# Benchtop liquid handling workstation, 96 channels

**Who needs it, and why**
- Diagnostic and research laboratories that fill 96-well plates by hand and want a whole plate dosed at once.
- Dealers install and service it, so one technician must be able to exchange the dosing head on site with hand tools.

**Goals**
- Takes up, dispenses and throws off 96 disposable tips together.
- Doses 10 to 200 µl, within 5% at 10 µl.
- 20 plate positions, all within reach of all 96 channels.
- Crosses the whole deck in 3 s or less.
- Duty: up to 100 tip changes a day, 250 days a year.

**Must work with**
- Microplates to ANSI/SLAS 1 and 4 (127.76 x 85.48 mm, wells at 9 mm).
- Racked tips of 200 µl (58 mm long) and 20 µl (40 mm long), with a 5.4 mm bore at the mouth. Pressing on a full rack takes up to 800 N.
- 230 V mains through an IEC C14 inlet, at most 350 W; a computer outside, over USB.

**Limits**
- At most 1,100 mm wide, 850 mm deep and 920 mm high, with everything that sticks out.
- At most 90 kg.
- Indoor laboratory, 15 to 30 °C, wiped down with water-based cleaner.

**Safety**
- Closed at front, sides and back while it runs. The front opens by hand and stays open.
- Opening the front, or a stop button within reach of it, stops all axes. The head must not drop.
- Where a hand can still reach moving parts, closing gaps leave a finger the 25 mm of ISO 13854.
- The upper front edge bears a person leaning on it with 200 N.

**Business**
- 80 machines a year.
- List price about €50,000 with the dealer's margin, so parts and assembly may cost €16,000 at most.

---

## Twenty plates inside 1,100 by 850

A plate needs a pitch of 134 by 92 mm, with room for the nest's rim. Five columns and four rows make a field of at least 670 by 368 mm. Four columns and five rows would add 92 mm of depth: the machine is 768 deep over handle and mains inlet, so it would come to 860 and miss the limit.

A fixed head over a moving table is stiffest, but the table must travel at least 536 mm between the outer columns and would sweep 670 + 536 = 1,206 mm. So the deck stands still and the head moves in X, Y and Z.

A bridge borne at front and rear would carry the head well. It needs a second machined beam across the front, above the door, and the cost aim speaks against that. I take one beam at the rear with a cantilever arm.

## Where the 800 N goes

Pressing on tips is the load that sizes the structure. In the rear row the head's axis is 201 mm in front of the beam's rail face, so the moment is 800 x 0.201 = 161 N m. In the front row it would be 800 x 0.477 = 382 N m. Both tip stands are therefore screwed down in the rear row.

The two size 20 rails lie 140 mm apart in height, so each is pulled or pushed with 161 / 0.14 = 1,150 N on two blocks, besides its share of the 800 N. The beam is a 6063 extrusion with two chambers, 864 long, 220 high and 77 deep over its ribs. A 12 mm plate at each end keeps its section square and takes the moment down to the post cap. I expect the beam alone to let the head lift about 0.3 mm at the middle stand; arm and posts add to that, so it is still to be tested.

On the arm, two size 15 rails hang 156 mm apart under milled channels. The head's axis lies 8 mm in front of the front blocks' middles, so the front pair takes 800 x 68 / 60 = 907 N, or 453 N a block. Under the rack, a boss on the stand bears the shelf right under the tips' collars.

## Pushing down with a small motor

A NEMA 23 stepper gives 1.2 N m; I rate it at half. On a 16-tooth belt pulley of 7.64 mm radius that is 0.6 / 0.00764 = 79 N, a tenth of what is needed. A ball screw of 4 mm lead gives 0.6 x 2π / 0.004 x 0.85 = 800 N, with the head's own weight in hand and twice that at peak.

The screw hangs from a pair of angular-contact bearings in the tie bar and travels with the head, so pressing pulls on it and cannot buckle it. Two 16 mm rods guide the lift in long ball bushes. With 25,000 presses a year, I choose rolling contact here. A spring brake holds the head when power goes.

## Ninety-six pistons, one motor

A 3.5 mm piston displaces 9.62 µl per millimetre, so the 23 mm dosing stroke gives 221 µl. A 5 mm piston would halve the stroke, but 0.5 µl, the error allowed at 10 µl, would then be 0.025 mm of travel instead of 0.05.

All pistons hang in one plate on four Tr8 x 2 screws. Four motors would cost more and could rack the plate; one NEMA 17 drives all four screws through one belt at 2:1. It gives 0.275 x 2 x 2π / 0.002 x 0.32 = 550 N.

The last 12 mm of stroke push the ejector plate. If a tip holds as hard as it was pressed on, stripping all at once takes 800 N, more than the drive's rating. Pockets 3 mm deep over the outer four rows let the middle 48 go first: 400 N, plus about 34 N for the return springs. That leaves 116 N for the drag of the piston seals.

## Crossing the deck

Ball screws of 4 mm lead would have to turn at 6,000 rpm for 400 mm/s, so X and Y have toothed belts. X goes through a 3:1 reduction to a 20-tooth pulley of 15.9 mm radius: 0.6 x 3 / 0.0159 x 0.88 = 100 N at low speed. It falls at full speed, but some 19 kg move, so 1 m/s² takes only 19 N besides friction. Y pulls 72 N and moves less. The 630 mm of X then take 630 / 400 + 0.4 = 2.0 s.

X, Y and Z share one motor type, a closed-loop stepper with built-in drive, to which Z adds its brake. Servos would be faster, but the cost aim decides against them.

## Doors, fingers and a head that stays up

The smoked acrylic door hinges at the top. At 110 degrees, two 60 N gas springs at 53 mm give 6.4 N m; the door, about 2.5 kg, needs 5. A coded switch at its free edge and the stop button in the left side rail open a safety relay. That cuts the motors and drops the Z brake, while the logic stays on.

An open top would save a roof over the tower, but let a hand in to gaps as narrow as 11.5 mm. So a fixed roof of bent sheet lies 30 mm above the tower. Its rear wall stands on the rear housing and its side walls on the side bands; its front is a smoked pane, through which the light bar stays in sight. The fan has to carry off the motors' heat from under it too, through the arm's slot; that is to be tested. The side bands are hollowed under their rim to leave room beside the arm.

## Eighty a year

Moulded or cast covers would spread their tools over very few machines. Most of the frame's long pieces are sawn from extrusions, whose dies are cheap by comparison. Covers are 1.5 mm aluminium, laser-cut, bent and powder-coated. Precise plates are milled from 6061, mostly from two sides, with inside corners left round for the cutter. Of the made parts, only nozzles and pistons reach thousands, 7,680 of each: the nozzles are turned, the pistons headed from wire and ground.

Rails, screws, belts, bearings, motors, seals, supply and relay are bought.

## Cables that roll

With a drive on each motor, only 24 V power, logic and a bus travel. Cables of 3.7 mm roll in drag chains of 28 mm radius, 7.5 diameters, to boards on arm and carriage. A flat cable rolls in the tower, and the head's lead runs down a tube behind the rods.

## Building it, and taking the head off

Base, deck and posts come first. The beam is set parallel to the plate carriers before the posts are tightened. The arm is built aside and screwed to its blocks. Head, lift and tower go in from the front as one unit, then the Y belt, covers, electrics, roof, panes and door. The roof's front pane is screwed to the back of the front band, from inside.

For service, the head's rear crown and then its rear skirt come off, and the head's lead is unplugged and lifted out of an open slot. Four M5 screws, reached through holes in the neck lid, release the head.

## Against the brief

- **Tips on and off:** pressing force met on paper; stripping against the seals' drag, and even seating of all 96, to be tested.
- **10 to 200 µl:** range met, 221 µl. The 5% at 10 µl is to be tested by weighing. Pistons and screws have up to 0.25 mm of end play, or 2.4 µl, besides the play in the nuts' threads, which the controller takes up after each reversal.
- **20 positions:** met, with 3 mm of travel to spare at the tightest column and row. Two of the 20 are taken by the tip stands, and tips load only there. Whether the 18 left for plates are enough is still to be asked of the buyer.
- **3 s across:** met on paper, 2.0 s.
- **Duty:** to be tested; the sliding piston screws are the parts to watch.
- **Plates, tips, mains, USB:** met, with nests of 128.4 x 86.1 mm, nozzles for the 5.4 mm bore, a C14 inlet and a USB-B socket. Short tips reach a well's floor with 10 mm of downward stroke left, long ones with 28; the controller ends the stroke there.
- **350 W:** met; drives and logic draw at most (9 + 2) x 24 = 264 W from the supply. At an efficiency of some 85%, usual for such supplies, that is 311 W from the mains.
- **Size:** met, 997 x 768 x 862 mm with the door shut, against 1,100 x 850 x 920; 82 mm of depth are left for the plugs.
- **90 kg:** estimated at 75 to 85, of which the roof with its walls and pane is 4.8. To be weighed.
- **15 to 30 °C, wiped down:** the heat under roof and hood at 30 °C has to be worked out before release. Paint, stainless steel and acrylic stand water-based cleaner, bare aluminium only a neutral one.
- **Closed front, sides and back; door stays open:** met; the springs' 6.4 N m outweigh the door's 5.
- **Stopping, head held:** provided by relay and brake; to be tested. X and Y have no brake and coast once the power is cut; how far must be worked out first.
- **25 mm for fingers:** met by keeping hands out. The arm's covers keep 25.5 mm from the upper frame's bands, but the heads of two of their screws only 24. At the ends of X the covers' rear edges come within 15 mm of the uprights, and at the front end of Y the tower comes within 11.5 mm of the visor. An open top would let a hand in to these gaps, and shorter strokes would lose plate positions, as only 3 mm are to spare. The roof and its walls close the top, and opening the door stops all axes. The roof's own front pane leaves the arm's covers 22 mm, and the heads of its lower screws 19.8; these gaps too lie inside.
- **200 N on the front edge:** the band sees 200 x 868 / 4 / 2,750 = 16 MPa, against some 170 at yield. With the load over one corner, the upright's 24 x 20 mm section sees 200 x 522 / 1,600 = 65 MPa, against some 240. From the roof's front edge the load goes down through the pane to the same band. If someone leans right over one of the four screws above, it takes up to 200 N, or 200 / (4 x 4) = 12.5 MPa on the acrylic; the five below share the load. All these joints are to be tested, once the notch stress at the acrylic's holes has been worked out.
- **Exchange on site:** possible with hand tools; reach to the screws behind the head is to be tested.
- **€16,000:** not costed, the roof included. One beam, one motor type for X, Y and Z, one piston drive and no moulds serve it.

design.py (build123d, millimetres) builds the pieces and their assembly, and ends with product, the parts list, where each made piece names the folder of its shop programs. Its other words: bodies: what moves as one, the first standing still; joins: how the copies of a body hold; joints: a tree, each at 0 in the pose drawn; stops: copies that meet at the end of a range; loops: pins that close a linkage; couples: gears, screws, belts and cables; followers: pushed along until they touch; springs: their two ends; cables: drawn only; order: each copy with the way it comes from, and how far; show: about six seconds of the product at work; yearly: how many are made in a year; spec: the ratings, loads, sizes and flows of such a product; drives: what moves each axis; tools: tool points with their payload; unit: two parts of one bought reducer or screw. Part 1 of 6:

FILE: design.py
"""Enclosed benchtop liquid handler with a 96-channel head: X beam, Y arm, Z lift and piston drive over a deck of 20 nests."""

import functools
import math

from build123d import *


# The frame is drawn from the middle of the door's face, the arm from its own middle plane, carriage and head from the head's axis.
POSE_X, POSE_Y = -115, 200
TRAVEL_Z, TRAVEL_P = (-50, 104), (-20, 15)  # the short tips reach the floor of a well with 10 to spare
SHEET = 1.5  # all covers; bent at a radius of one thickness
LEAD_IN = 0.5

# Base
HALF, BACK = 450, 730
BASE_Z, DECK_Z, DECK_T = 25, 85, 4
RAIL_W, RAIL_H, RAIL_WALL, RAIL_BOSS, RAIL_PORT, RAIL_WEB = 30, DECK_Z - DECK_T - BASE_Z, 2, 13, 7.5, 16
SIDE_X = HALF - RAIL_W / 2
CROSS_Y = (66, 320, 610)
FOOT_X, FOOT_D, FOOT_H, FOOT_STUD = 364, 45, 14, 30
FASCIA_D, FASCIA_R, FASCIA_WALL, LEDGE_T, FASCIA_CAP_T = 30, 28, 2.2, 8, 2
LEDGE_Y = CROSS_Y[0] - RAIL_W / 2
FASCIA_PORT_Y, FASCIA_PORT_Z = 21, (37, 66)
STRIP_Z, STRIP_W, STRIP_FOOT, STRIP_T = 39, 9, 12, 1.5
VENT_Y, VENT_PITCH, VENT_COUNT, VENT_W, VENT_L = (520, 655), 25, 33, 8, 32

# Deck: ANSI/SLAS 1-2004 footprint and ANSI/SLAS 4-2004 well positions
PLATE_L, PLATE_W, PLATE_H, PLATE_R, WELL_PITCH, WELL_D, WELL_DEPTH = 127.76, 85.48, 14.35, 3.2, 9, 6.9, 11
WELLS = [(WELL_PITCH * (i - 5.5), WELL_PITCH * (k - 3.5)) for i in range(12) for k in range(8)]
NEST_L, NEST_W, NEST_DEPTH, NEST_R, NEST_LEAD = 128.4, 86.1, 5, 1.7, 1  # takes the largest plate of the standard, with its sharpest corners
NEST_PITCH_X, NEST_PITCH_Y, FIRST_ROW = 134, 92, 91
ROW_Y = [FIRST_ROW + k * NEST_PITCH_Y for k in range(4)]
CARRIER_Y, CARRIER_T, CARRIER_RIM = (35, 416), 18, 4
HOLLOW_L, HOLLOW_W, HOLLOW_DEPTH, HOLLOW_R, CARRIER_BOSS = 120, 78, 9.5, 9, 20
SINGLE_X, DOUBLE_X = -276, (-49, 245)
COLUMN_X = [SINGLE_X, *(x + s * NEST_PITCH_X / 2 for x in DOUBLE_X for s in (-1, 1))]
NEST_Z = DECK_Z + CARRIER_T - NEST_DEPTH
TROUGH_H, TROUGH_WALL = 30, 1.2
STAND_BASE_T, STAND_H, STAND_TOP_T, STAND_POST, STAND_SPIGOT, STAND_PEG = 5, 39, 4, 5, 4, 3
STAND_PITCH, STAND_HOLE, RACK_WELL = (115, 77), 6.5, (110, 74)
STAND_SCREW = (4.5 * WELL_PITCH, WELL_PITCH / 2)
STAND_PLAY, STAND_BOSS, STAND_BOSS_R, STAND_BOSS_H = 0.2, (112, 76), 6, 8.2
RACK_L, RACK_W, RACK_H, RACK_SHELF, RACK_WALL, RACK_HOLE = 122, 84, 16, 10, 1.3, 6.2
RACK_SHELF_T, RACK_FLARE, RACK_FLARE_Z, RACK_NOTCH = 2, 3, (6, 11, 13), (12, 1.5)
RACK_Z = NEST_Z + STAND_BASE_T + STAND_H + STAND_TOP_T + STAND_BOSS_H - (RACK_SHELF - RACK_SHELF_T)
TIP_L, SHORT_TIP_L, TIP_COLLAR_D, TIP_COLLAR = 58, 40, 7.6, 8
TIP_MOUTH, TIP_TAPER, TIP_WAIST = 5.4, 0.03, 16  # the bore, and how much it narrows on each side in a millimetre

# Posts and beam; the posts are 30 x 60 profile with slot 8
POST_W, POST_D, POST_CORE, POST_Y = 30, 60, 6.8, (542, 700)
SLOT_MOUTH, SLOT_LIP, SLOT_W, SLOT_SHOULDER, SLOT_DEPTH, SLOT_FLOOR = 8.2, 2.2, 16.5, 4.4, 9, 7.3
WALL_Y = POST_Y[0] - POST_D / 2  # the face that the rear housing is screwed to
CAP_X, CAP_Z = 388, (338, 353)
JACK_X, JACK_BALL, JACK_Z = 403, 19, 318
BEAM_HALF, BEAM_Y, BEAM_Z, BEAM_WALL, BEAM_PAD = 432, (568, 638), (CAP_Z[1], 573), 3, 1.5
BEAM_FACE = BEAM_Y[0] + BEAM_PAD
BEAM_FOOT_Y, BEAM_PORT_Y, BEAM_PORT_Z, BEAM_BOSS, BEAM_RIB = (581, 625), (580, 630), (448, 508), 12, 7
GUIDE_STRIP_W, GUIDE_STRIP_T, GUIDE_SCREW_Z, GUIDE_SCREW_PITCH = 25, 4, 381, 150
BEAM_STOCK, BEAM_SHOULDER, BEAM_SHOULDER_HALF = 0.8, 3, 402  # what is milled off the rails' pads, and the lower rail's shoulder
END_PLATE_X, END_PLATE_Y, END_PLATE_Z = (BEAM_HALF, BEAM_HALF + 12), (567, 646), (CAP_Z[1], 572)
END_PLATE_HEEL, END_PLATE_HOLE = (668, 375, 440), (604, 20)  # the heel's reach and heights; the cable hole's place and size
END_PLATE_POINTS, END_PLATE_FOOT_Y = [(573.5, 408), (573.5, 548), (640, 565)], (579, 591, 660)  # in the beam's rail bosses and upper rib
UPRIGHT_X, UPRIGHT_D, UPRIGHT_TOP, UPRIGHT_FOOT = 426, 20, 650, (54, 13)

# Upper frame, panes and door
BAND_Z, BAND_D, BAND_CREASE, BAND_LEAN, BAND_WALL = (525, 609), 22, 549, 4, 1.8
FINGER_GAP = 26  # from the bands to the moving arm; ISO 13854 asks 25 for a finger
BAND_PORT_Y, BAND_PORT_Z = 15, (544, 576)
DOOR_SWITCH_X, DOOR_MAGNET, DOOR_SENSOR, DOOR_SWITCH_GAP, DOOR_SENSOR_SINK = -426, (24, 10, 12), (24, 34, 20), 2, 11.5  # at the door's free edge
SIDE_BAND_W, SIDE_BAND_Z, SIDE_BAND_Y, SIDE_BAND_WALL, SIDE_BAND_SOLID = 16, (505, BAND_Z[1]), 8, 1.6, 12
SIDE_BAND_X = HALF - SIDE_BAND_W / 2
SIDE_BAND_RIM, SIDE_BAND_WEB, SIDE_BAND_BEVEL = 24, 4, 4  # under its rim it is hollowed out, to leave room for fingers
PLUG_STEP, PLUG_PLAY = 2, 0.2
BRACE_T, BRACE_FOOT_Z, BRACE_PAD_Y, BRACE_PAD_T = 8, (355, 381), (150, 245), 10
PANE_T, DOOR_T, DOOR_HALF, DOOR_Z = 4, 5, 449, (92, 519)
PANE_X = HALF - PANE_T
CLIP_LEG, CLIP_T, CLIP_L, CLIP_Z, CLIP_Y = 20, 3, 20, (140, 291), 100
CLIP_HOLE = PANE_X - SIDE_X
HINGE_X, HINGE_Z, HINGE_W, HINGE_LEAF, HINGE_T, HINGE_PIN, HINGE_HOLES = (-400, 0, 400), 523, 32, 20, 4, 4, (7, 10.5)
HINGE_ARCH = 2
DOOR_OPEN = 110
HANDLE_Z, HANDLE_L, HANDLE_H, HANDLE_OUT, HANDLE_BAR, HANDLE_LEG = 155, 132, 12, 30, 5, 8
STAY_X, STAY_Y, STAY_LOW, STAY_HIGH = 436, 20, 230, 475
STAY_TUBE, STAY_ROD, STAY_BODY, STAY_NECK, STAY_EYE, STAY_EYE_T, STAY_PIN = 15, 6, 170, 26, 12, 6.6, 6
DOOR_FORK, PANE_FORK, FORK_SLOT = (14, 22, 30), (20, 24, 30), 7

# Rear housing
HOOD_Z, HOOD_LIP, END_PILLAR, END_CHAMFER = (590, 655), 22, 45, 11
HOOD_Y = (WALL_Y - SHEET, BACK + 2 * SHEET)
END_X = HALF + END_PILLAR + SHEET
HOOD_SCREW_X, HOOD_SCREW_Z, LAMP_SCREW_X = 430, 598, (-255, 0, 255)
ROOF_Z, ROOF_X, ROOF_Y = 860, HALF - SIDE_BAND_W + SHEET, (BAND_D - SHEET, WALL_Y)  # keeps hands out from above; the tower passes 30 under it
ROOF_SIDE_Y, ROOF_FOOT, ROOF_FLANGE, ROOF_LIP = (BAND_D + PANE_T + 0.5, HOOD_Y[0] - SHEET), 15, 18, 20
BEAM_COVER_Z, BEAM_COVER_LIP, COVER_CLAMP = (414, 497), 11, (12, 4, 21)
LIGHT_Z, LIGHT_HALF, LIGHT_SLANT, LIGHT_RIM, LIGHT_T = 636, 250, 5, 3, 4
LIGHT_H, CHANNEL_HALF, CHANNEL_D, CHANNEL_Z, CHANNEL_FLANGE, CHANNEL_SCREW_X = 20, 265, 18, (591, 620, HOOD_Z[1] - SHEET), 20, 200
TRAY_T, TRAY_HALF, TRAY_Y, TRAY_TOP = 1, 410, BEAM_Y[1] + BEAM_RIB, 572
TRAY_FACE = TRAY_Y + TRAY_T
SUPPLY, SUPPLY_AT, SUPPLY_HOLES = (215, 115, 30), (-285, 460), (150, 50)
RELAY, RELAY_AT, FUSE_BLOCK, FUSE_AT = (45, 90, 36), (-115, 490), (24, 56, 25), (-157, 505)
MAIN_BOARD, MAIN_BOARD_AT, MAIN_BOARD_EDGE = (130, 90), (-5, 460), 5
LINK_BOARD, LINK_BOARD_EDGE, BOARD_T, BOARD_GAP, BOARD_HOLE = (52, 34), 4, 1.6, 6, 3.2
MAIN_PLUGS = {"24 V": (54, -22), "relay": (54, 2), "USB": (25, -36), "fan": (44, 36), "light": (31, 36), "x home": (16, 36), "trunk": (-16, 34), "x drive": (-42, 34), "drive power": (-30, 12)}
LINK_PLUGS, PLUG_H = {"in": (-8, 8.5), "out": (-8, -8.5), "drive": (13, 0), "home": (-21.5, 0)}, 18  # and the height of a mated plug
FAN, FAN_T, FAN_HOLES, FAN_AT, LOUVRE_X = 80, 25, 71.5, (-285, 580), 230
INLET_AT, INLET_CUT, INLET_HOLES, INLET_FLANGE, INLET_DEPTH = (-125, 395), (47.5, 27.5), 40, (51.5, 31, 3), 32  # IEC 60320 C14
USB_AT, USB_CUT, USB_HOLES, USB_DEPTH = (-30, 385), (13, 12), 28, 24  # USB-B
EARTH_BAR, EARTH_BAR_AT, EARTH_WAYS, EARTH_PITCH, EARTH_HOLES, EARTH_LUG_T = (90, 9, 6.5), (-150, 378), 7, 9, 78, 1
PANEL_STUD, HOOD_STUD, END_STUD, FRAME_EARTH = (-70, 395), (-200, 700), (690, 385), (-432, 698)
STOP_Y, STOP_HOLE = 180, 22.3  # IEC 60947-5-1 panel hole in the left side rail, in reach from the door
STOP_SEAT, STOP_WALL, STOP_POCKET = (32, 1), 3, (44, 31, 4.5)  # the collar's spot face, the wall left under it, and room for the nut
CABLE_CLIP, CABLE_CLIP_LINE, LAMP_LEAD_X, Y_LEAD_Z, X_LEAD_X, GROMMET_HOLE, LINER_T = (12, 9, 5.5), 2.5, -285, 571, -387, 8, 1.5
DECK_GROMMET, RAIL_BUSH_Y, RAIL_BUSH_HOLE, RAIL_LEAD_Z, POST_LEAD_Y = (-412, 90), 575, 10, (46, 60), (695, 705)  # the way of the stop button's and the door switch's leads

# X axis
X_RAIL_Z, X_RAIL_L, X_BLOCK_X = (408, 548), 800, 39
X_RAIL = dict(width=20, height=17.5, waist=14.6, pitch=60, count=14, hole=6, head=9.5, sink=8.5)
X_BLOCK = dict(top=30, gap=4.6, width=44, length=77.5, steel=50.5, holes=(36, 32), thread=5, deep=6)
X_STOP_X, X_STOP_NOSE, X_STOP_D, X_STOP_H = (410, 431), 12, 47, 26
X_BUFFER_Z, X_BUFFER_L, SADDLE_EAR = 411, 15, (80, 400)  # the saddle's half width where it carries the buffers, and from what height
X_REACH = X_STOP_X[0] - X_BUFFER_L - SADDLE_EAR[0]
TRAVEL_X = (-X_REACH, X_REACH)
X_BELT_Y, X_BELT_Z, X_WHEEL_X, X_REDUCTION_Y, X_MOTOR_Z = 553, 478, 460, 660.5, 604
DRIVE_X, DRIVE_Y, DRIVE_H, DRIVE_LIP, DRIVE_PLATE_T = (END_PLATE_X[1], 478), (572, BEAM_Y[1]), 80, 3, 8
JACKSHAFT_Y, JACKSHAFT_SHOULDER, JACKSHAFT_FLOAT, IDLER_PLATE_T, IDLER_PLATE_L = (544, 666), 13, 0.2, 4, 74
SADDLE_T, SADDLE_Z, SADDLE_HALF, SADDLE_STEP, SADDLE_NOTCH = 12, (386, 587), (66, 88), 502, (-66, -30, 573)
SADDLE_Y = (BEAM_Y[0] - X_BLOCK["top"] - SADDLE_T, BEAM_Y[0] - X_BLOCK["top"])
X_JAW, Y_JAW, KEEPER_T, BELT_SQUEEZE = (55, 26, 12), (40, 20, 10), 10, 0.15
X_LEDGE, Y_LEDGE = 7.2, 9  # the width on which jaw and keeper meet beside the belt
Y_JAW_Y, Y_KEEPER_SCREW_Y = 24, (15, 25)  # behind the head's axis
CHAIN_R, CHAIN_D, CHAIN_LINE, TRUNK_D, TRUNK_PITCH = 28, 12.5, 7, 3.7, 4  # both drag chains bend their cables at 7.5 diameters
X_CHAIN_Y, X_CHAIN_SHELF, X_CHAIN_HALF, ARM_BOARD_Z = 605, BEAM_Z[1] + 2 * CHAIN_R, 34, 605
ANCHOR, ANCHOR_WALL, ANCHOR_HOLES = (30, 16, 12), 2, [(-8, 3), (8, 3)]

# Y axis
ARM_X, ARM_Z, ARM_FRONT, ARM_WEB, ARM_CHANNEL_Z, ARM_ROOT = (70, 86), (516, 587), 60, 5, (528, 576), 18
ARM_MID, ARM_WEB_X = sum(ARM_X) / 2, ARM_X[1] - ARM_WEB
ARM_SCREW_Z = (522, 581.5)
Y_RAIL_Y, Y_BLOCK_Y, Y_BUFFER_L = (61, 476), (8, 68), 12
Y_STOP_L, Y_STOP_H, Y_STOP_HOLES = 30, 28, (7, 25)
Y_RAIL = dict(width=15, height=10, waist=13, pitch=40, count=10, hole=3.5, head=6, sink=4.5)
Y_BLOCK = dict(top=16, gap=4, width=32, length=58.8, steel=43.4, holes=(25, 25), thread=3, deep=4)
Y_BELT_X, Y_BELT_Z, Y_IDLER_Y, Y_MOTOR_Y, Y_MOTOR_X, Y_MOUNT_T, Y_MOUNT_LUG, Y_HUB_HOLE = 71, 552, 74, 494, 60.5, 5, 20, 20
TRUSS_T, TRUSS_HALF, TRUSS_Z, TRUSS_POST, TRUSS_BAR = 10, 88, (478, ARM_Z[1]), 17, 10
COVER_Y, COVER_Z, COVER_KNEE, COVER_PILLAR, COVER_TOP_X, COVER_SLOT = (BAND_D + FINGER_GAP, 507), (448, 677), 552, 10, 80, 59
COVER_X = ARM_X[1] + COVER_PILLAR + SHEET
COVER_LEAN = math.atan2(COVER_X - COVER_TOP_X, COVER_Z[1] - COVER_KNEE)
VISOR_Z, APRON_Z, FRONT_FLANGE, VISOR_SCREW_Z, APRON_SCREW_Z = 619, (450, 517), 16, (612, 630, 663), (466, 500)
Y_CHAIN_X, Y_CHAIN_SHELF, Y_CHAIN_ANCHOR, Y_CHAIN_END = -71.5, ARM_Z[1] + 2 * CHAIN_R, 300, 75

# Z axis
CARRIAGE_T, CARRIAGE_HALF, CARRIAGE_Y, CARRIAGE_TAIL = 12, 95, (-16, 92), 126
TRAVEL_Y = (ARM_FRONT + Y_BUFFER_L - CARRIAGE_Y[0], Y_RAIL_Y[1] - Y_BUFFER_L - CARRIAGE_Y[1])
CARRIAGE_Z = (ARM_Z[0] - Y_BLOCK["top"] - CARRIAGE_T, ARM_Z[0] - Y_BLOCK["top"])
GUIDE_HALF, GUIDE_Y, GUIDE_TOP, BUSH_D, BUSH_L, BUSH_Z = 57, (-23, 30), 563, 28, 70, 490
ROD_X, ROD_D, ROD_Z, ROD_FIT, ROD_PASS = 40, 16, (322, 668), 0.02, 18
TUBE_AT, TUBE_D, TUBE_WALL, TUBE_Z, SLEEVE = (-24, 20), 16, 1, (343, 670), (19, 13)
STOP_RING, STOP_RING_SEAT = (22, 8), (25, 6)  # outside and height; the rings' seats in the tower foot
BALL_SCREW_D, BALL_SCREW_LEAD, BALL_SCREW_GROOVE, BALL_SCREW_Z = 12, 4, 1, (344, 664)
BALL_NUT = dict(body=24, length=40, flange=40, thick=10, flats=30, circle=32)
TIE_Z, TIE_Y, TIE_HALF, Z_PLATE_T, Z_PLATE_HALF, Z_MOTOR_Y, Z_BELT_Z = (660, 681.5), (-18, 31), 50, 6, 34, 60, 701.5
Z_SPIGOT, Z_SPIGOT_PLAY, Z_PLATE_HOLES = 2, 0.1, (17, 9)  # the motor plate clamps the thrust bearings by its spigot, and stands 0.5 clear of the tie bar
TAIL_SHOULDER, TAIL_FLOAT = 10, 1  # the screw's tail bearing slides in its bore and takes no thrust
Z_STOP, Z_STOP_SCREW_X = (104, 22, 25), 18
FLAT_CABLE, FLAT_CABLE_X, FLAT_CABLE_R = (10, 1.6), -43, 22  # rolls upright in the tower
FLAT_CLAMP, FLAT_CLAMP_SCREW = (19, 10, 3), 9.5
TOWER_HALF, TOWER_Y, TOWER_Z, TOWER_CHAMFER, TOWER_PLATE_T, TOWER_PILLAR, SEAM = 56, (-27, 99), (597, 828), 13, 10, 35, 0.4
TOWER_FOOT_Z = (GUIDE_TOP + TOWER_PILLAR, GUIDE_TOP + TOWER_PILLAR + TOWER_PLATE_T)
TOWER_CAP_Z = (TOWER_Z[1] - TOWER_PLATE_T, TOWER_Z[1])
FLAG, FLAG_HOLES, FLAG_REACH = (50, 8, 1), (4, 12), 46
Z_FLAG_X, Y_FLAG_Y, Y_FLAG_X, Z_BOARD_AT, HEAD_BOARD = 42, -18, -26, (-40, 96), (-49, 81)

# Head
CHANNELS = WELLS
NECK_Y, NECK_Z, LID_T, MOUNT_HALF, MOUNT_Y, MOUNT_LOBE = (TOWER_Y[0], 77), (315, 346), 10, 42, (-22, 28), 11
LID_Z = (NECK_Z[1] - LID_T, NECK_Z[1])
CROWN_HALF, CROWN_Y, CROWN_Z, CROWN_PILLAR = 92, (-58, 105), (273, 314.5), 15
SKIRT_HALF, SKIRT_Y, SKIRT_Z, SKIRT_SCREW = 77.5, (-53, 101), (207, 297), (65, 212)  # with the short tips on a well's floor, its edge is 5 above a tip rack
REAR_SKIRT_LOW = 214  # stays above a full tip rack in the next row
TOP_Z = (CROWN_Z[1] - SHEET - CROWN_PILLAR - 8, CROWN_Z[1] - SHEET - CROWN_PILLAR)
BLOCK_Z, BLOCK_STEP, BLOCK_HALF, BLOCK_Y, BLOCK_LOW, BLOCK_BOSSES = (192, 239), 208, 72, (SKIRT_Y[0] + SHEET, 49), (67, 44), (16, 10)
HEAD_REACH = 48  # how far block and ejector reach to front and rear under the skirt: 2 short of a tip rack in the next row
CYLINDER_D, SEAL_SEAT, NOZZLE_SEAT, SEAL_LEAD, SEAL_PLATE_T = 3.9, (5.2, 1.3), (5.6, 1.5), 0.3, 3
PISTON_D, PISTON_L, PISTON_HEAD, PISTON_Z, PISTON_PLATE_T, PISTON_CAP_T = 3.5, 49, (5, 2), 262.5, 7, 3
PISTON_TOP = PISTON_Z + PISTON_PLATE_T
PISTON_FLOAT, LEAD_FLOAT = 0.15, 0.1  # end play, which the controller takes up after each reversal
FIELD, TAB, PISTON_PLATE_HALF = (53.5, 37), (11, 49), 69
LEAD_SPACER = (8, 5.1, 3.5)  # outside, bore, length
LEAD_AT, LEAD_D, LEAD_PITCH, LEAD_JOURNAL, LEAD_NUT = (61, 22), 8, 2, 5, dict(barrel=12, flange=(14, 28, 3), holes=20)
COLUMN_AT, COLUMN_D, COLUMN_SEAT, COLUMN_SPIGOT = (62, 43), 10, (8, 2), (7.98, 1.8)
P_MOTOR_Y, P_MOTOR_SINK, P_IDLER, P_IDLER_D, P_BELT_Z, P_CABLE_AT, P_CABLE_SLOT = 75, 4, (16.5, 46.1), 16, 305, (-48, 56), 10
NOZZLE_D, NOZZLE_THREAD, NOZZLE_STUD, NOZZLE_SHANK, NOZZLE_CONE, NOZZLE_BORE = 6.4, 5, 7.5, 11, 10, 1.9
NOZZLE_COLLAR, NOZZLE_END, NOZZLE_KEY, NOZZLE_PLAY = (7.5, 2), (3.6, 2), (2, 3), 0.05
NOZZLE_SEAL_D, TIP_SEAL_D, TIP_GROOVE_D, TIP_GROOVE = 4, 3.5, 3.6, (1.8, 3.3)
EJECTOR_Z, EJECTOR_HALF, EJECTOR_BEVEL, EJECTOR_HOLE = (182, 189), (66, HEAD_REACH), (11, 15), 6.8  # the bevel's length and angle
EJECT, EJECTOR_STAGGER = 12, 3
PUSH_Y, PUSH_D, PUSH_COLLAR, SPRING_SEAT, SPRING = 43, 5, (8, 2), 209, dict(wire=0.8, outer=8, coils=12, free=37)
PUSH_TOP = PISTON_Z + TRAVEL_P[0] + EJECT

# Bought drive parts
NEMA_23 = dict(side=57, length=56, holes=47.14, thread=4, pilot=38.1, shaft=8, reach=24)
NEMA_17 = dict(side=42, length=48, holes=31, thread=3, pilot=22, shaft=5, reach=18)
ENCODER_L, ENCODER_INSET, BRAKE_L, SHAFT_FLAT = 25, 0.5, 34, 0.5  # the encoder's cap holds the motor's drive too
HTD_5M = dict(pitch=5, width=15, land=0.57, back=1.15, tooth=2.05, root=3, tip=1.7, round=3, flange=1.5, hub=8, face=17)
HTD_3M = dict(pitch=3, width=9, land=0.38, back=0.85, tooth=1.15, root=1.8, tip=1, round=1.5, flange=1, hub=7, face=11)
HUBLESS_3M = {**HTD_3M, "hub": 0}
Y_TEETH, P_TEETH, LEAD_TEETH = 16, 16, 32
BEARING_6000, BEARING_688, BEARING_685, BEARING_625 = (10, 26, 8), (8, 16, 5), (5, 11, 5), (5, 16, 5)
THRUST_Z = (BALL_SCREW_Z[1], BALL_SCREW_Z[1] + 2 * BEARING_6000[2])
Z_PLATE_Z = (THRUST_Z[1] + Z_SPIGOT, THRUST_Z[1] + Z_SPIGOT + Z_PLATE_T)
PRESS, BOND = 0.02, 0.02  # on the diameter: a dowel's interference, and the play for retaining compound
SENSOR, SENSOR_HOLES, SENSOR_SLOT = (24, 8, 13), 18, (5, 3)

# Metric hardware: pitch, clearance hole, cap head, button head and its height, hexagon of the nut and its height
THREADS = {3: (0.5, 3.4, 5.5, 5.7, 1.65, 5.5, 2.4), 4: (0.7, 4.5, 7, 7.6, 2.2, 7, 3.2), 5: (0.8, 5.5, 8.5, 9.5, 2.75, 8, 4.7), 6: (1, 6.6, 10, 10.5, 3.3, 10, 5.2), 8: (1.25, 9, 13, 14, 4.4, 13, 6.8)}
COUNTERBORE = {3: 6.5, 4: 8, 5: 10, 6: 11, 8: 15}
CLINCH = {3: (4.2, 6.3, 1.5), 4: (5.4, 7.9, 2)}  # shank, body and its height
NYLON_RING = {3: 1.6, 4: 1.8, 5: 1.5, 8: 2.4}  # height above the nut
PILLAR_STUD, BUFFER_D, BUFFER_STUD = {3: 6, 4: 8}, {4: 10, 6: 20}, {4: 8, 6: 18}

RIGHT, LEFT, REAR, FRONT, UP, DOWN = (1, 0, 0), (-1, 0, 0), (0, 1, 0), (0, -1, 0), (0, 0, 1), (0, 0, -1)
ARM, HEAD = Pos(POSE_X, 0, 0), Pos(POSE_X, POSE_Y, 0)
HERE = [Location()]


# ---------------------------------------------------------------- features


def span(half, middle=0):
    return middle - half, middle + half


def mid(limits):
    return (limits[0] + limits[1]) / 2


def size(limits):
    return limits[1] - limits[0]


def corners(x, y):
    return [(-x, -y), (x, -y), (x, y), (-x, y)]


def both_sides(points):
    """The points and their mirror images across the middle plane."""
    return [(s * p[0], *p[1:]) for s in (-1, 1) for p in points]


def symmetric(half):
    """An outline from its right half, given from the bottom up."""
    return [*half, *((-p[0], *p[1:]) for p in reversed(half))]


def rectangle(x, y, r=0):
    return [(x[0], y[0], r), (x[1], y[0], r), (x[1], y[1], r), (x[0], y[1], r)]


def octagon(half, y, cut, r=0):
    return symmetric([(half - cut, y[0], r), (half, y[0] + cut, r), (half, y[1] - cut, r), (half - cut, y[1], r)])


def facing(point, way, across=None):
    """A place whose z axis points along way."""
    return Plane(point, z_dir=way, x_dir=across).location


def rounded_face(points):
    """The face within corners (x, y) or (x, y, radius)."""
    spots, ends, edges = [Vector(*p[:2]) for p in points], [], []
    for k, p in enumerate(points):
        a, b = (spots[k - 1] - spots[k]).normalized(), (spots[(k + 1) % len(spots)] - spots[k]).normalized()
        r, half = p[2] if len(p) > 2 else 0, math.radians(a.get_angle(b)) / 2
        ends.append((spots[k] + a * (r / math.tan(half)), spots[k] + b * (r / math.tan(half))))
        if r:
            edges.append(Edge.make_three_point_arc(ends[-1][0], spots[k] + (a + b).normalized() * (r / math.sin(half) - r), ends[-1][1]))
    edges += [Edge.make_line(ends[k - 1][1], ends[k][0]) for k in range(len(ends)) if (ends[k - 1][1] - ends[k][0]).length > 1e-6]
    return Face(Wire.combine(edges)[0])


def prism(plane, outline, limits, holes=(), mode=Mode.ADD):
    """An outline with its holes, extruded between two distances from the plane."""
    with BuildSketch(plane.offset(limits[0])) as section:
        add(rounded_face(outline))
        for hole in holes:
            add(rounded_face(hole), mode=Mode.SUBTRACT)
    extrude(section.sketch, amount=size(limits), dir=plane.z_dir, mode=mode)


def along_y(outline, limits, holes=(), mode=Mode.ADD):
    prism(Plane.XZ, outline, (-limits[1], -limits[0]), holes, mode)


def block(x, y, z, mode=Mode.ADD):
    with Locations((x[0], y[0], z[0])):
        Box(size(x), size(y), size(z), align=Align.MIN, mode=mode)


def revolved(profile):
    """The solid of an outline (radius, z) turned about the z axis."""
    return Solid.revolve(Plane.XZ * rounded_face(profile), 360, Axis.Z)


def turned(profile, places=HERE, mode=Mode.ADD):
    with Locations(*places):
        add(revolved(profile), mode=mode)


def rod(d, z, places=HERE, lead=0, mode=Mode.ADD):
    ends = [(d / 2 - lead, z[0]), (d / 2, z[0] + lead), (d / 2, z[1] - lead), (d / 2 - lead, z[1])] if lead else [(d / 2, z[0]), (d / 2, z[1])]
    turned([(0, z[0]), *ends, (0, z[1])], places, mode)


def bore(d, depth, points, way=DOWN, lead=0):
    """Holes from the points along way, with a lead-in chamfer at the mouth."""
    mouth = [(d / 2 + lead, 0), (d / 2, lead)] if lead else [(d / 2, 0)]
    turned([(0, 0), *mouth, (d / 2, depth), (0, depth)], [facing(p, way) for p in points], Mode.SUBTRACT)


def level(points, z):
    return [(*p, z) for p in points]


def folded(line, t=SHEET):
    """The section of a bent sheet that lies to the left of the line, with an inside radius of one thickness."""
    ways = [(Vector(*b) - Vector(*a)).normalized() for a, b in zip(line, line[1:])]
    near, far = [], []
    for k, p in enumerate(line):
        a, b = ways[max(k - 1, 0)], ways[min(k, len(ways) - 1)]
        shift = Vector(-a.Y - b.Y, a.X + b.X) * (t / (1 + a.dot(b)))
        radii = (0, 0) if k in (0, len(ways)) else (2 * t, t) if a.cross(b).Z > 0 else (t, 2 * t)
        near.append((*p, radii[0]))
        far.append((p[0] + shift.X, p[1] + shift.Y, radii[1]))
    return near + far[::-1]


def mirrored(part):
    with BuildPart() as other:
        add(part.mirror(Plane.YZ))
    return other.part


# ---------------------------------------------------------------- hardware

STANDARDS = {"Cap screw": "ISO4762", "Button screw": "ISO7380", "Countersunk screw": "ISO10642", "Set screw": "ISO4026", "Nut": "ISO4032", "Nyloc nut": "ISO10511", "Clinch stud": "STUD", "Clinch nut": "CLINCH", "Dowel": "ISO2338"}
HARDWARE = {}  # piece: [(place, body)]


def frame_of(body):
    return Location() if body in ("frame", "door") else ARM if body == "arm" else HEAD


def issue(piece, places, body):
    """Enters copies of a standard part and gives their names."""
    stock = HARDWARE.setdefault(piece, [])
    stock += [(place, body) for place in places]
    return [f"{piece}-{k + 1}" for k in range(len(stock) - len(places), len(stock))]


class Screws:
    """A pattern of like fasteners. Their heads bear at the points; grip is what they clamp, sink the depth of a counterbore, slot their adjustment."""

    def __init__(self, kind, d, length, points, way, grip=0, body="frame", sink=0, slot=None, nut=None, nut_across=None):
        self.kind, self.d, self.grip, self.sink, self.slot, self.nut = kind, d, grip, sink, slot, nut
        self.reach = {"Pillar": PILLAR_STUD.get(d), "Buffer": BUFFER_STUD.get(d)}.get(kind, length)
        ways = [Vector(way(p) if callable(way) else way) for p in points]
        self.seats = [facing(Vector(p) + w * sink, -w, slot or nut_across) for p, w in zip(points, ways)]
        self.ways = [tuple(round(v, 4) + 0 for v in -w) for w in ways]
        self.copies = issue(f"{kind} {'' if kind == 'Dowel' else 'M'}{d}x{length}", [frame_of(body) * s * Pos(0, 0, -length * (kind == "Dowel")) for s in self.seats], body)
        if nut:
            self.nuts = issue(f"{nut} M{d}", [frame_of(body) * s * Pos(0, 0, -grip) * Rot(180, 0, 0) for s in self.seats], body)

    def seen_from(self, places):
        found = [place.inverse() * seat for place in places for seat in self.seats]
        return list({(*(round(v, 3) for v in f.position), *(round(v, 3) for v in f.z_axis.direction)): f for f in found}.values())


def outward(point):
    return RIGHT if point[0] > 0 else LEFT


def inward(point):
    return LEFT if point[0] > 0 else RIGHT


def clear(*patterns, at=HERE):
    """Clearance holes or slots, with their counterbores and countersinks. at: where the copies of the piece lie."""
    for p in patterns:
        r = THREADS[p.d][1] / 2
        if p.slot:
            with Locations(*p.seen_from(at)):
                add(Solid.extrude(rounded_face(rectangle(span(r + 1.5), span(r), r)), (0, 0, -p.grip)), mode=Mode.SUBTRACT)
            continue
        if p.kind == "Countersunk screw":
            head = [(0, 0), (1.12 * p.d + 0.05, 0), (r, r - 1.12 * p.d - 0.05)]
        else:
            head = [(0, p.sink), (COUNTERBORE[p.d] / 2, p.sink), (COUNTERBORE[p.d] / 2, 0), (r, 0)] if p.sink else [(0, 0), (r, 0)]
        turned([*head, (r, -p.grip), (0, -p.grip)], p.seen_from(at), Mode.SUBTRACT)


def tap(*patterns, at=HERE, through=0):
    """Tapped holes, threaded 1.5 pitches past the screw and drilled 2 more, or through a wall of that thickness."""
    for p in patterns:
        pitch, r = THREADS[p.d][0], p.d / 2
        end = p.grip + through if through else math.ceil(2 * (p.reach + 1.5 * pitch)) / 2
        tip = [(0, -end)] if through else [(r - pitch / 2, -end), (r - pitch / 2, -end - 2 * pitch), (0, -end - 2 * pitch)]
        turned([(0, -p.grip), (r, -p.grip), (r, -end), *tip], p.seen_from(at), Mode.SUBTRACT)


def clinch(*patterns, at=HERE):
    """The holes in a sheet that its clinch nuts are pressed into."""
    for p in patterns:
        rod(CLINCH[p.d][0], (-p.grip, 2 * SHEET - p.grip), p.seen_from(at), mode=Mode.SUBTRACT)


def ream(pattern, press, at=HERE):
    """Dowel holes: a press fit in the piece that the dowels are driven into, a slip fit in the other."""
    mouths = [s * Pos(0, 0, -pattern.grip) for s in pattern.seen_from(at)]
    depth = (pattern.reach - pattern.grip, pattern.grip + 1)[not press]
    r, way = pattern.d / 2 + (-0.01 if press else 0.02), -1 if press else 1
    turned([(0, 0), (r + 0.3, 0), (r, way * 0.3), (r, way * depth), (0, way * depth)], mouths, Mode.SUBTRACT)


def threads_of(*patterns, at=HERE, deep):
    """The tapped holes of a bought part, as the product lists them."""
    return [{"male": False, "d": p.d, "pitch": THREADS[p.d][0], "from": list((s * Pos(0, 0, -p.grip)).position), "to": list((s * Pos(0, 0, -p.grip - deep)).position)} for p in patterns for s in p.seen_from(at)]


def thread(male, d, z, pitch=None):
    return {"male": male, "d": d, "pitch": pitch or THREADS[d][0], "from": [0, 0, z[0]], "to": [0, 0, z[1]]}


def hexagon(flats, z, mode=Mode.ADD):
    with BuildSketch(Plane.XY.offset(z[0])) as section:
        RegularPolygon(flats / 2, 6, major_radius=False)
    extrude(section.sketch, amount=size(z), dir=UP, mode=mode)


def read(piece):
    """Kind, diameter and length from the name of a standard part."""
    kind, _, sizes = piece.rpartition(" ")
    d, _, length = sizes.lstrip("M").partition("x")
    return kind, int(d), float(length or 0)


@functools.cache
def make_hardware(piece):
    kind, d, length = read(piece)
    _, _, cap, button, dome, flats, nut = THREADS[d]
    key = {3: 2, 4: 2.5, 5: 3, 6: 4, 8: 5}[d]
    shank = [(0, -length), (0.38 * d, -length), (d / 2, 0.12 * d - length)]
    with BuildPart() as part:
        if kind == "Cap screw":
            turned([*shank, (d / 2, 0), (cap / 2, 0), (cap / 2, 0.9 * d), (cap / 2 - 0.1 * d, d), (0, d)])
            hexagon({3: 2.5, 4: 3, 5: 4, 6: 5, 8: 6}[d], (0.45 * d, d), Mode.SUBTRACT)
        elif kind == "Button screw":
            turned([*shank, (d / 2, 0), (button / 2, 0), (button / 2, 0.6 * dome, 0.5 * dome), (0.62 * key, dome), (0, dome)])
            hexagon(key, (0.35 * dome, dome), Mode.SUBTRACT)
        elif kind == "Countersunk screw":
            turned([*shank, (d / 2, -0.62 * d), (1.12 * d, 0), (0, 0)])
            hexagon(key, (-0.44 * d, 0), Mode.SUBTRACT)
        elif kind == "Set screw":
            turned([*shank, (d / 2, 0), (0, 0)])
            hexagon(d / 2, (-0.4 * length, 0), Mode.SUBTRACT)
        elif kind == "Dowel":
            rod(d, (0, length), lead=0.1 * d)
        elif kind in ("Nut", "Nyloc nut"):
            hexagon(flats, (0, nut))
            if kind == "Nyloc nut":
                turned([(0, nut), (0.47 * flats, nut), (0.4 * flats, nut + NYLON_RING[d]), (0, nut + NYLON_RING[d])])
            rod(d, (0, 2 * nut), mode=Mode.SUBTRACT)
        elif kind == "Clinch stud":
            turned([(0, 0), (d / 2, 0), (d / 2, length - 0.12 * d), (0.38 * d, length), (0, length)])
        elif kind == "Clinch nut":
            shank_d, body_d, high = CLINCH[d]
            turned([(d / 2, -0.9), (shank_d / 2, -0.9), (shank_d / 2, 0), (body_d / 2, 0), (body_d / 2, high), (d / 2, high)])
        elif kind == "Slot nut":  # for slot 8; it bears under the lips at z = 0
            prism(Plane.YZ, symmetric([(SLOT_MOUTH / 2 - 0.2, -1.6), (SLOT_MOUTH / 2 - 0.2, 0), (7.5, 0), (7.5, 2), (5, 4.5)]), span(8))
            rod(d, (-2, 5), mode=Mode.SUBTRACT)
        elif kind == "Pillar":
            hexagon(flats, (0, length))
            rod(d, (-PILLAR_STUD[d], 0))
            rod(d, (length - min(length - 1, 2.5 * d), length), mode=Mode.SUBTRACT)
        elif kind == "Buffer":
            rod(BUFFER_D[d], (0, length), lead=LEAD_IN)
            rod(d, (-BUFFER_STUD[d], 0))
    return part.part


def hardware(piece):
    return [place * make_hardware(piece) for place, _ in HARDWARE[piece]]


def hardware_entry(piece):
    kind, d, length = read(piece)
    if kind in STANDARDS:
        return {"bought": piece.replace(kind, STANDARDS[kind]), "finish": "stainless steel"}
    if kind == "Slot nut":
        return {"bought": f"T-slot nut for profile, slot 8, M{d}", "material": "mild steel S235", "finish": "zinc steel", "threads": [thread(False, d, (-1.6, 4.5))]}
    if kind == "Pillar":
        return {"bought": f"male-female hexagon standoff M{d} x {length:g} + {PILLAR_STUD[d]}", "material": "brass", "finish": "nickel", "threads": [thread(True, d, (0, -PILLAR_STUD[d])), thread(False, d, (length, length - min(length - 1, 2.5 * d)))]}
    return {"bought": f"stop buffer {BUFFER_D[d]} x {length:g}, stud M{d}", "material": "rubber NR", "finish": "black rubber", "threads": [thread(True, d, (0, -BUFFER_STUD[d]))]}


# ---------------------------------------------------------------- toothed belts


class Belt:
    """A belt in a plane, anticlockwise round wheels (u, v, pitch radius); a wheel on its back has a negative radius. One tooth lies at tooth_at."""

    def __init__(self, plane, form, wheels, tooth_at=None):
        self.plane, self.form, self.wheels, self.runs = plane, form, wheels, []
        for (x0, y0, r0), (x1, y1, r1) in zip(wheels, wheels[1:] + wheels[:1]):
            far = math.hypot(x1 - x0, y1 - y0)
            self.runs.append((math.atan2(y1 - y0, x1 - x0) - math.asin((r1 - r0) / far), math.sqrt(far**2 - (r1 - r0) ** 2)))
        self.wraps = [abs(r) * (math.copysign(1, r) * (self.runs[k][0] - self.runs[k - 1][0]) % math.tau) for k, (_, _, r) in enumerate(wheels)]
        self.length = sum(self.wraps) + sum(run for _, run in self.runs)
        self.teeth = round(self.length / form["pitch"])
        self.step = self.length / self.teeth
        self.first = min((k / 50 for k in range(int(50 * self.length))), key=lambda s: math.dist(self.point(s), tooth_at)) % self.step if tooth_at else 0

    def point(self, s, out=0):
        """The point s along the pitch line from where the belt meets the first wheel, and out from it toward the belt's back."""
        s %= self.length
        for k, (x, y, r) in enumerate(self.wheels):
            heading = self.runs[k - 1][0] + min(s, self.wraps[k]) / r
            ahead = max(s - self.wraps[k], 0)
            if ahead <= self.runs[k][1] + 1e-9:
                return x + (r + out) * math.sin(heading) + ahead * math.cos(heading), y - (r + out) * math.cos(heading) + ahead * math.sin(heading)
            s = ahead - self.runs[k][1]

    def meets(self, k):
        return sum(self.wraps[:k]) + sum(run for _, run in self.runs[:k])

    def angle(self, k, near=0):
        """The turn of pulley k, closest to near, at which its grooves take the teeth."""
        x, y, r = self.wheels[k]
        u, v = self.point(self.first + self.step * round((self.meets(k) + self.wraps[k] / 2 - self.first) / self.step))
        turn, groove = math.degrees(math.atan2(v - y, u - x)), math.degrees(self.form["pitch"] / abs(r))
        return turn + groove * round((near - turn) / groove)

    def centre(self, k):
        return self.plane.location * Pos(*self.wheels[k][:2])

    def pulley(self, k, near=0):
        return self.centre(k) * Rot(0, 0, self.angle(k, near))


def pitch_radius(form, teeth):
    return teeth * form["pitch"] / math.tau


def hub_middle(form):
    """Where the set screw lies; without a hub, among the teeth."""
    return -(form["face"] / 2 + form["flange"] + form["hub"] / 2) if form["hub"] else 0


def hub_diameter(form, teeth, shaft):
    r = pitch_radius(form, teeth)
    return min(round(2 * r) + 2, shaft + 12) if form["hub"] else 2 * (r - form["land"] - form["tooth"])


FLIP = Rot(180, 0, 0)
R_5M = pitch_radius(HTD_5M, 20)
R_3M, R_BIG, R_Y, R_P, R_LEAD = (pitch_radius(HTD_3M, teeth) for teeth in (20, 60, Y_TEETH, P_TEETH, LEAD_TEETH))
Y_IDLER_Z = Y_BELT_Z - R_Y + R_3M  # the lower run is level
X_BELT = Belt(Plane.XZ.offset(-X_BELT_Y), HTD_5M, [(X_WHEEL_X, X_BELT_Z, R_5M), (-X_WHEEL_X, X_BELT_Z, R_5M)], (POSE_X, X_BELT_Z - R_5M))
X_TURN = math.radians(X_BELT.angle(0) - 90)
X_REDUCTION = Belt(Plane.XZ.offset(-X_REDUCTION_Y), HTD_3M, [(X_WHEEL_X, X_BELT_Z, R_BIG), (X_WHEEL_X, X_MOTOR_Z, R_3M)], (X_WHEEL_X + R_BIG * math.cos(X_TURN), X_BELT_Z + R_BIG * math.sin(X_TURN)))
Y_BELT = Belt(Plane.YZ.offset(Y_BELT_X), HTD_3M, [(Y_MOTOR_Y, Y_BELT_Z, R_Y), (Y_IDLER_Y, Y_IDLER_Z, R_3M)], (POSE_Y + Y_JAW_Y, Y_BELT_Z - R_Y))
Z_BELT = Belt(Plane.XY.offset(Z_BELT_Z), HTD_3M, [(0, 0, R_3M), (0, Z_MOTOR_Y, R_3M)])
LEAD_POINTS = corners(*LEAD_AT)
P_BACK = -P_IDLER_D / 2 - HTD_3M["back"]
P_BELT = Belt(Plane.XY.offset(P_BELT_Z), HTD_3M, [*((*p, R_LEAD) for p in LEAD_POINTS[:3]), (*P_IDLER, P_BACK), (0, P_MOTOR_Y, R_P), (-P_IDLER[0], P_IDLER[1], P_BACK), (*LEAD_POINTS[3], R_LEAD)])

X_PULLEY_AT, X_BIG_PULLEY_AT, X_MOTOR_PULLEY_AT = X_BELT.pulley(0), X_REDUCTION.centre(0) * Rot(0, 0, X_BELT.angle(0)) * FLIP, X_REDUCTION.pulley(1) * FLIP
Y_PULLEY_AT, Z_PULLEY_AT, P_MOTOR_PULLEY_AT = Y_BELT.pulley(0, 90) * FLIP, [Z_BELT.pulley(0, -90), Z_BELT.pulley(1, 90)], P_BELT.pulley(4, 90)
LEAD_PULLEY_AT = [P_BELT.pulley(k, 0 if P_BELT.wheels[k][0] > 0 else 180) for k in (0, 1, 2, 6)]
X_MOTOR_DROP, Y_MOTOR_DROP, Z_MOTOR_DROP, P_MOTOR_DROP = (Pos(0, 0, -v) for v in (X_REDUCTION_Y - DRIVE_Y[1], Y_BELT_X - Y_MOTOR_X, Z_BELT_Z - Z_PLATE_Z[0], P_BELT_Z - TOP_Z[0] - P_MOTOR_SINK))
X_MOTOR_AT = X_REDUCTION.centre(1) * Rot(0, 0, 180) * FLIP * X_MOTOR_DROP
Y_MOTOR_AT = Y_BELT.centre(0) * Rot(0, 0, 90) * Y_MOTOR_DROP
Z_MOTOR_AT = Z_BELT.centre(1) * Rot(0, 0, 180) * Z_MOTOR_DROP
P_MOTOR_AT = P_BELT.centre(4) * Rot(0, 0, 180) * P_MOTOR_DROP


def set_screw(place, form, shaft, body):
    """The set screw of a pulley, on the flat of its shaft: its name and the way it comes from."""
    d, length = (4, 6) if shaft >= 10 else (3, 4) if form["hub"] else (3, 3)
    seat = place * facing((shaft / 2 - SHAFT_FLAT + length, 0, hub_middle(form)), RIGHT)
    return issue(f"Set screw M{d}x{length}", [seat], body), [round(v, 4) for v in seat.z_axis.direction]


# ---------------------------------------------------------------- where the copies lie

SIDE_RAIL_AT = [Pos(x, 0, BASE_Z) for x in span(SIDE_X)]
CROSS_RAIL_AT = [Pos(0, y, BASE_Z) for y in CROSS_Y]
FEET = both_sides([(FOOT_X, CROSS_Y[0]), (FOOT_X, CROSS_Y[2])])
FASCIA_CAP_AT = [Pos(-HALF, 0, 0), Pos(HALF - FASCIA_CAP_T, 0, 0)]
POST_AT = [Pos(x, y, DECK_Z) for x in span(SIDE_X) for y in POST_Y]
CORE_Y = [y + s * POST_D / 4 for y in POST_Y for s in (-1, 1)]
JACKS = both_sides([(JACK_X, y) for y in BEAM_FOOT_Y])
SIDE_BAND_AT = [Pos(x, 0, 0) for x in span(SIDE_BAND_X)]
ROOF_SIDE_AT = [Pos(0, mid(ROOF_SIDE_Y), 0) * Rot(0, 0, turn) for turn in (180, 0)]
PANE_AT = [Pos(-HALF, 0, 0), Pos(PANE_X, 0, 0)]
POST_CLIP_AT = [Pos(s * PANE_X, WALL_Y, z) * Rot(0, 0, turn) for s, turn in ((-1, -90), (1, 180)) for z in CLIP_Z]
DECK_CLIP_AT = [Pos(-PANE_X, CLIP_Y, DECK_Z) * Rot(90, 0, 0), Pos(PANE_X, CLIP_Y, DECK_Z) * Rot(0, 0, 180) * Rot(90, 0, 0)]
HINGE_AT = [Pos(x, -HINGE_T, HINGE_Z) for x in HINGE_X]
DOOR_FORK_AT = [Pos(x, STAY_Y, STAY_HIGH) for x in span(STAY_X)]
PANE_FORK_AT = [Pos(x, STAY_Y, STAY_LOW) for x in span(STAY_X)]
HANDLE_AT = Pos(0, 0, HANDLE_Z)
COVER_CLAMP_AT = [Pos(x, HOOD_Y[0], BEAM_COVER_Z[0]) for x in span(HOOD_SCREW_X)]
DOOR_MAGNET_AT = Pos(DOOR_SWITCH_X, DOOR_T, DECK_Z + DOOR_SENSOR[2] - DOOR_MAGNET[2])

DOOR_SENSOR_AT = Pos(DOOR_SWITCH_X, DOOR_T + DOOR_MAGNET[1] + DOOR_SWITCH_GAP, DECK_Z)
RAIL_MID, RAIL_WEB_X = BASE_Z + RAIL_H / 2, span(RAIL_WEB / 2, -SIDE_X)
DECK_GROMMET_AT, RAIL_BUSH_AT = Pos(*DECK_GROMMET, DECK_Z), facing((RAIL_WEB_X[0], RAIL_BUSH_Y, RAIL_MID), LEFT, REAR)
RAIL_CLIP_AT = [[facing((RAIL_WEB_X[1], y, z), RIGHT, REAR) for y in (280, 480)] for z in RAIL_LEAD_Z]
POST_LEAD_CLIP_AT = [[facing((-HALF, y, z), LEFT, UP) for z in (150, 290)] for y in POST_LEAD_Y]
X_STOP_AT = [Pos(-X_STOP_X[0], BEAM_Y[0], X_RAIL_Z[0]) * Rot(0, 180, 0), Pos(X_STOP_X[0], BEAM_Y[0], X_RAIL_Z[0])]
X_RAIL_AT = [facing((0, BEAM_Y[0], z), FRONT, RIGHT) for z in X_RAIL_Z]
X_BLOCK_AT = [rail * Pos(x, 0, 0) for rail in X_RAIL_AT for x in span(X_BLOCK_X)]
Y_RAIL_AT = [facing((x, mid(Y_RAIL_Y), ARM_Z[0]), DOWN, REAR) for x in span(ARM_MID)]
Y_BLOCK_AT = [facing((x, y, ARM_Z[0]), DOWN, REAR) for x in span(ARM_MID) for y in Y_BLOCK_Y]
Y_STOP_AT = [Pos(x, Y_RAIL_Y[1], ARM_Z[0]) for x in span(ARM_MID)]
X_CLAMP_GAP, Y_CLAMP_GAP = (form["land"] + form["back"] - BELT_SQUEEZE for form in (HTD_5M, HTD_3M))
X_KEEPER_AT = facing((0, SADDLE_Y[1] + X_JAW[1] / 2, X_BELT_Z - R_5M - HTD_5M["back"] - KEEPER_T), UP, RIGHT)
Y_KEEPER_AT = facing((GUIDE_HALF + Y_JAW[1] / 2, Y_JAW_Y, Y_BELT_Z - R_Y - HTD_3M["back"] - KEEPER_T), UP, FRONT)
X_JAW_AT, Y_JAW_AT = X_KEEPER_AT * Pos(0, 0, KEEPER_T + X_CLAMP_GAP), Y_KEEPER_AT * Pos(0, 0, KEEPER_T + Y_CLAMP_GAP)
FLAT_CABLE_Y = (TIE_Y[1] + FLAT_CABLE[1] / 2, TIE_Y[1] + FLAT_CABLE[1] / 2 + 2 * FLAT_CABLE_R)
FLAT_WALL_Y = FLAT_CABLE_Y[1] + FLAT_CABLE[1] / 2
FLAT_CLAMP_AT = [facing((FLAT_CABLE_X, FLAT_WALL_Y, mid(TOWER_FOOT_Z)), FRONT, RIGHT), facing((FLAT_CABLE_X, TIE_Y[1], mid(TIE_Z)), REAR, RIGHT)]
ROD_POINTS, PUSH_POINTS, COLUMN_POINTS = [(-ROD_X, 0), (ROD_X, 0)], [(0, -PUSH_Y), (0, PUSH_Y)], corners(*COLUMN_AT)
TOWER_AT = [Pos(0, mid(TOWER_Y), 0) * Rot(0, 0, turn) for turn in (0, 180)]
NECK_AT = [Pos(0, mid(NECK_Y), 0) * Rot(0, 0, turn) for turn in (0, 180)]
STAND_AT = [Pos(COLUMN_X[k], ROW_Y[3], NEST_Z) for k in (0, 2)]
STAND_POSTS = corners(STAND_PITCH[0] / 2, STAND_PITCH[1] / 2)
PLATE_AT = [Pos(COLUMN_X[k], y, NEST_Z) for k, rows in enumerate((2, 4, 3)) for y in ROW_Y[:rows]]
RACK_AT = [Pos(0, 0, RACK_Z - NEST_Z) * stand for stand in STAND_AT]
X_FLAG_AT = facing((0, BEAM_FACE - 9, X_JAW_AT.position.Z + X_JAW[2]), UP, LEFT)
Y_FLAG_AT = facing((Y_FLAG_X, Y_FLAG_Y, GUIDE_TOP), UP, LEFT)
Z_FLAG_AT = facing((Z_FLAG_X, TIE_Y[1], TIE_Z[0]), REAR, UP)
P_FLAG_AT = facing((mid(FLAG_HOLES), TAB[1], PISTON_Z + PISTON_PLATE_T / 2), REAR, LEFT)
X_SENSOR_AT = facing((TRAVEL_X[0] - FLAG_REACH, BEAM_FACE, X_FLAG_AT.position.Z + FLAG[2] / 2), FRONT, UP)
Y_SENSOR_AT = facing((-ARM_WEB_X, TRAVEL_Y[0] + Y_FLAG_Y, GUIDE_TOP + FLAG[2] / 2), RIGHT, UP)
Z_SENSOR_AT = facing((Z_FLAG_X, TIE_Y[1] + FLAG[2] / 2, TOWER_CAP_Z[0]), DOWN, REAR)
P_SENSOR_AT = facing((mid(FLAG_HOLES) - FLAG_REACH, TAB[1] + FLAG[2] / 2, TOP_Z[0]), DOWN, REAR)
X_GROMMET_AT = facing((X_LEAD_X, BEAM_FACE, X_SENSOR_AT.position.Z), FRONT)
HOOD_CLIP_AT = [facing((LAMP_LEAD_X, y, HOOD_Z[1] - SHEET), DOWN, REAR) for y in (570, 630)]
ARM_CLIP_AT = [facing((-ARM_WEB_X, y, Y_LEAD_Z), RIGHT, REAR) for y in (120, 280, 440)]
X_ANCHOR_AT = [Pos(-ANCHOR[0], X_CHAIN_Y, BEAM_Z[1]), Pos(0, X_CHAIN_Y, X_CHAIN_SHELF)]
Y_ANCHOR_AT = [Pos(Y_CHAIN_X, Y_CHAIN_ANCHOR, ARM_Z[1]) * Rot(0, 0, 90), Pos(Y_CHAIN_X, Y_CHAIN_END, Y_CHAIN_SHELF) * Rot(0, 0, 90)]
ARM_BOARD_AT = facing((0, SADDLE_Y[1] + SHEET + BOARD_GAP, ARM_BOARD_Z), REAR, RIGHT)
Z_BOARD_PLACE = facing((*Z_BOARD_AT, CARRIAGE_Z[1] + BOARD_GAP), UP, FRONT)
HEAD_BOARD_AT = facing((*HEAD_BOARD, TOP_Z[0] - BOARD_GAP), DOWN, LEFT)


def on_tray(x, z, out=0):
    return facing((x, TRAY_FACE + out, z), REAR, LEFT)


def on_back(x, z):
    return facing((x, BACK, z), FRONT, RIGHT)


def spots(place, points, z=0):
    """Points of a piece's own plane, as they lie in its link."""
    return [tuple((place * Pos(*p, z)).position) for p in points]


def against(place):
    return tuple(-place.z_axis.direction)


SUPPLY_PLACE, RELAY_PLACE, MAIN_BOARD_PLACE = on_tray(*SUPPLY_AT), on_tray(*RELAY_AT), on_tray(*MAIN_BOARD_AT, BOARD_GAP)
FAN_PLACE, INLET_PLACE, USB_PLACE, STOP_PLACE = on_back(*FAN_AT), on_back(*INLET_AT), on_back(*USB_AT), facing((RAIL_WEB_X[0] + STOP_SEAT[1], STOP_Y, RAIL_MID), LEFT, UP)
FUSE_PLACE, EARTH_BAR_PLACE = on_tray(*FUSE_AT), on_tray(*EARTH_BAR_AT)
COVER_LUG_AT = [on_back(*PANEL_STUD), facing((*HOOD_STUD, HOOD_Z[1] - SHEET), DOWN, REAR), *(facing((x, *END_STUD), (-math.copysign(1, x), 0, 0), FRONT) for x in span(END_X - SHEET))]
FRAME_LUG_AT = facing((*FRAME_EARTH, CAP_Z[1]), UP, FRONT)
MAIN_BOARD_HOLES = corners(MAIN_BOARD[0] / 2 - MAIN_BOARD_EDGE, MAIN_BOARD[1] / 2 - MAIN_BOARD_EDGE)
LINK_BOARD_HOLES = corners(LINK_BOARD[0] / 2 - LINK_BOARD_EDGE, LINK_BOARD[1] / 2 - LINK_BOARD_EDGE)
LUG_T, LUG_EDGE = 3, 4  # the mounting lugs of relay and fuse block


def rail_holes(rail):
    return [(rail["pitch"] * (k - (rail["count"] - 1) / 2), 0) for k in range(rail["count"])]


def block_holes(carriage):
    return corners(carriage["holes"][0] / 2, carriage["holes"][1] / 2)


def motor_holes(motor):
    return corners(motor["holes"] / 2, motor["holes"] / 2)


def lugs(case):
    return [(0, y) for y in span(case[1] / 2 - LUG_EDGE)]


def cover_x(z):
    """Half the width over the arm's side covers at a height."""
    return COVER_X - max(z - COVER_KNEE, 0) * math.tan(COVER_LEAN)


# ---------------------------------------------------------------- fastenings

# Set screws, and all screws in tapped metal on the drives and the moving links, take medium thread locker; none goes near acrylic.
CAP, BUTTON, SUNK = "Cap screw", "Button screw", "Countersunk screw"


def sensor_screws(place, body):
    return Screws(BUTTON, 3, 8, spots(place, [(x, 0) for x in span(SENSOR_HOLES / 2)], SENSOR_SLOT[1]), against(place), SENSOR_SLOT[1], body)


def flag_screws(place, body):
    return Screws(BUTTON, 3, 6, spots(place, [(x, 0) for x in FLAG_HOLES], FLAG[2]), against(place), FLAG[2], body)


def anchor_screws(place, body, on_sheet):
    return Screws(BUTTON, 3, 8 - 2 * on_sheet, spots(place, ANCHOR_HOLES, ANCHOR_WALL), DOWN, ANCHOR_WALL + SHEET * on_sheet, body, nut="Clinch nut" if on_sheet else None)


def board_mount(place, holes, body, sheet=0):
    """Pillars in what carries a board, with clinch nuts if that is a sheet, and the screws into them."""
    return (Screws("Pillar", 3, BOARD_GAP, spots(place, holes, -BOARD_GAP), against(place), sheet, body, nut="Clinch nut" if sheet else None),
            Screws(BUTTON, 3, 5, spots(place, holes, BOARD_T), against(place), BOARD_T, body))


# Base and deck but for the fascia's, the carriers' and the stands' screws
CROSS_SCREWS = Screws(BUTTON, 6, 45, both_sides([(HALF, y, z) for y in CROSS_Y for z in (BASE_Z + RAIL_PORT, BASE_Z + RAIL_H - RAIL_PORT)]), inward, RAIL_W)
FASCIA_SCREWS = Screws(BUTTON, 5, 12, both_sides([(HALF, FASCIA_PORT_Y, z) for z in FASCIA_PORT_Z]), inward, FASCIA_CAP_T)
DECK_CROSS_SCREWS = Screws(SUNK, 4, 12, [(x, y, DECK_Z) for x in (-300, 0, 300) for y in CROSS_Y], DOWN, DECK_T)
DECK_SIDE_SCREWS = Screws(SUNK, 4, 12, both_sides([(SIDE_X, y, DECK_Z) for y in (240, 420)]), DOWN, DECK_T)
DECK_FRONT_SCREWS = Screws(SUNK, 4, 12, both_sides([(x, mid((FASCIA_D, LEDGE_Y)), DECK_Z) for x in (130, 400)]), DOWN, DECK_T)
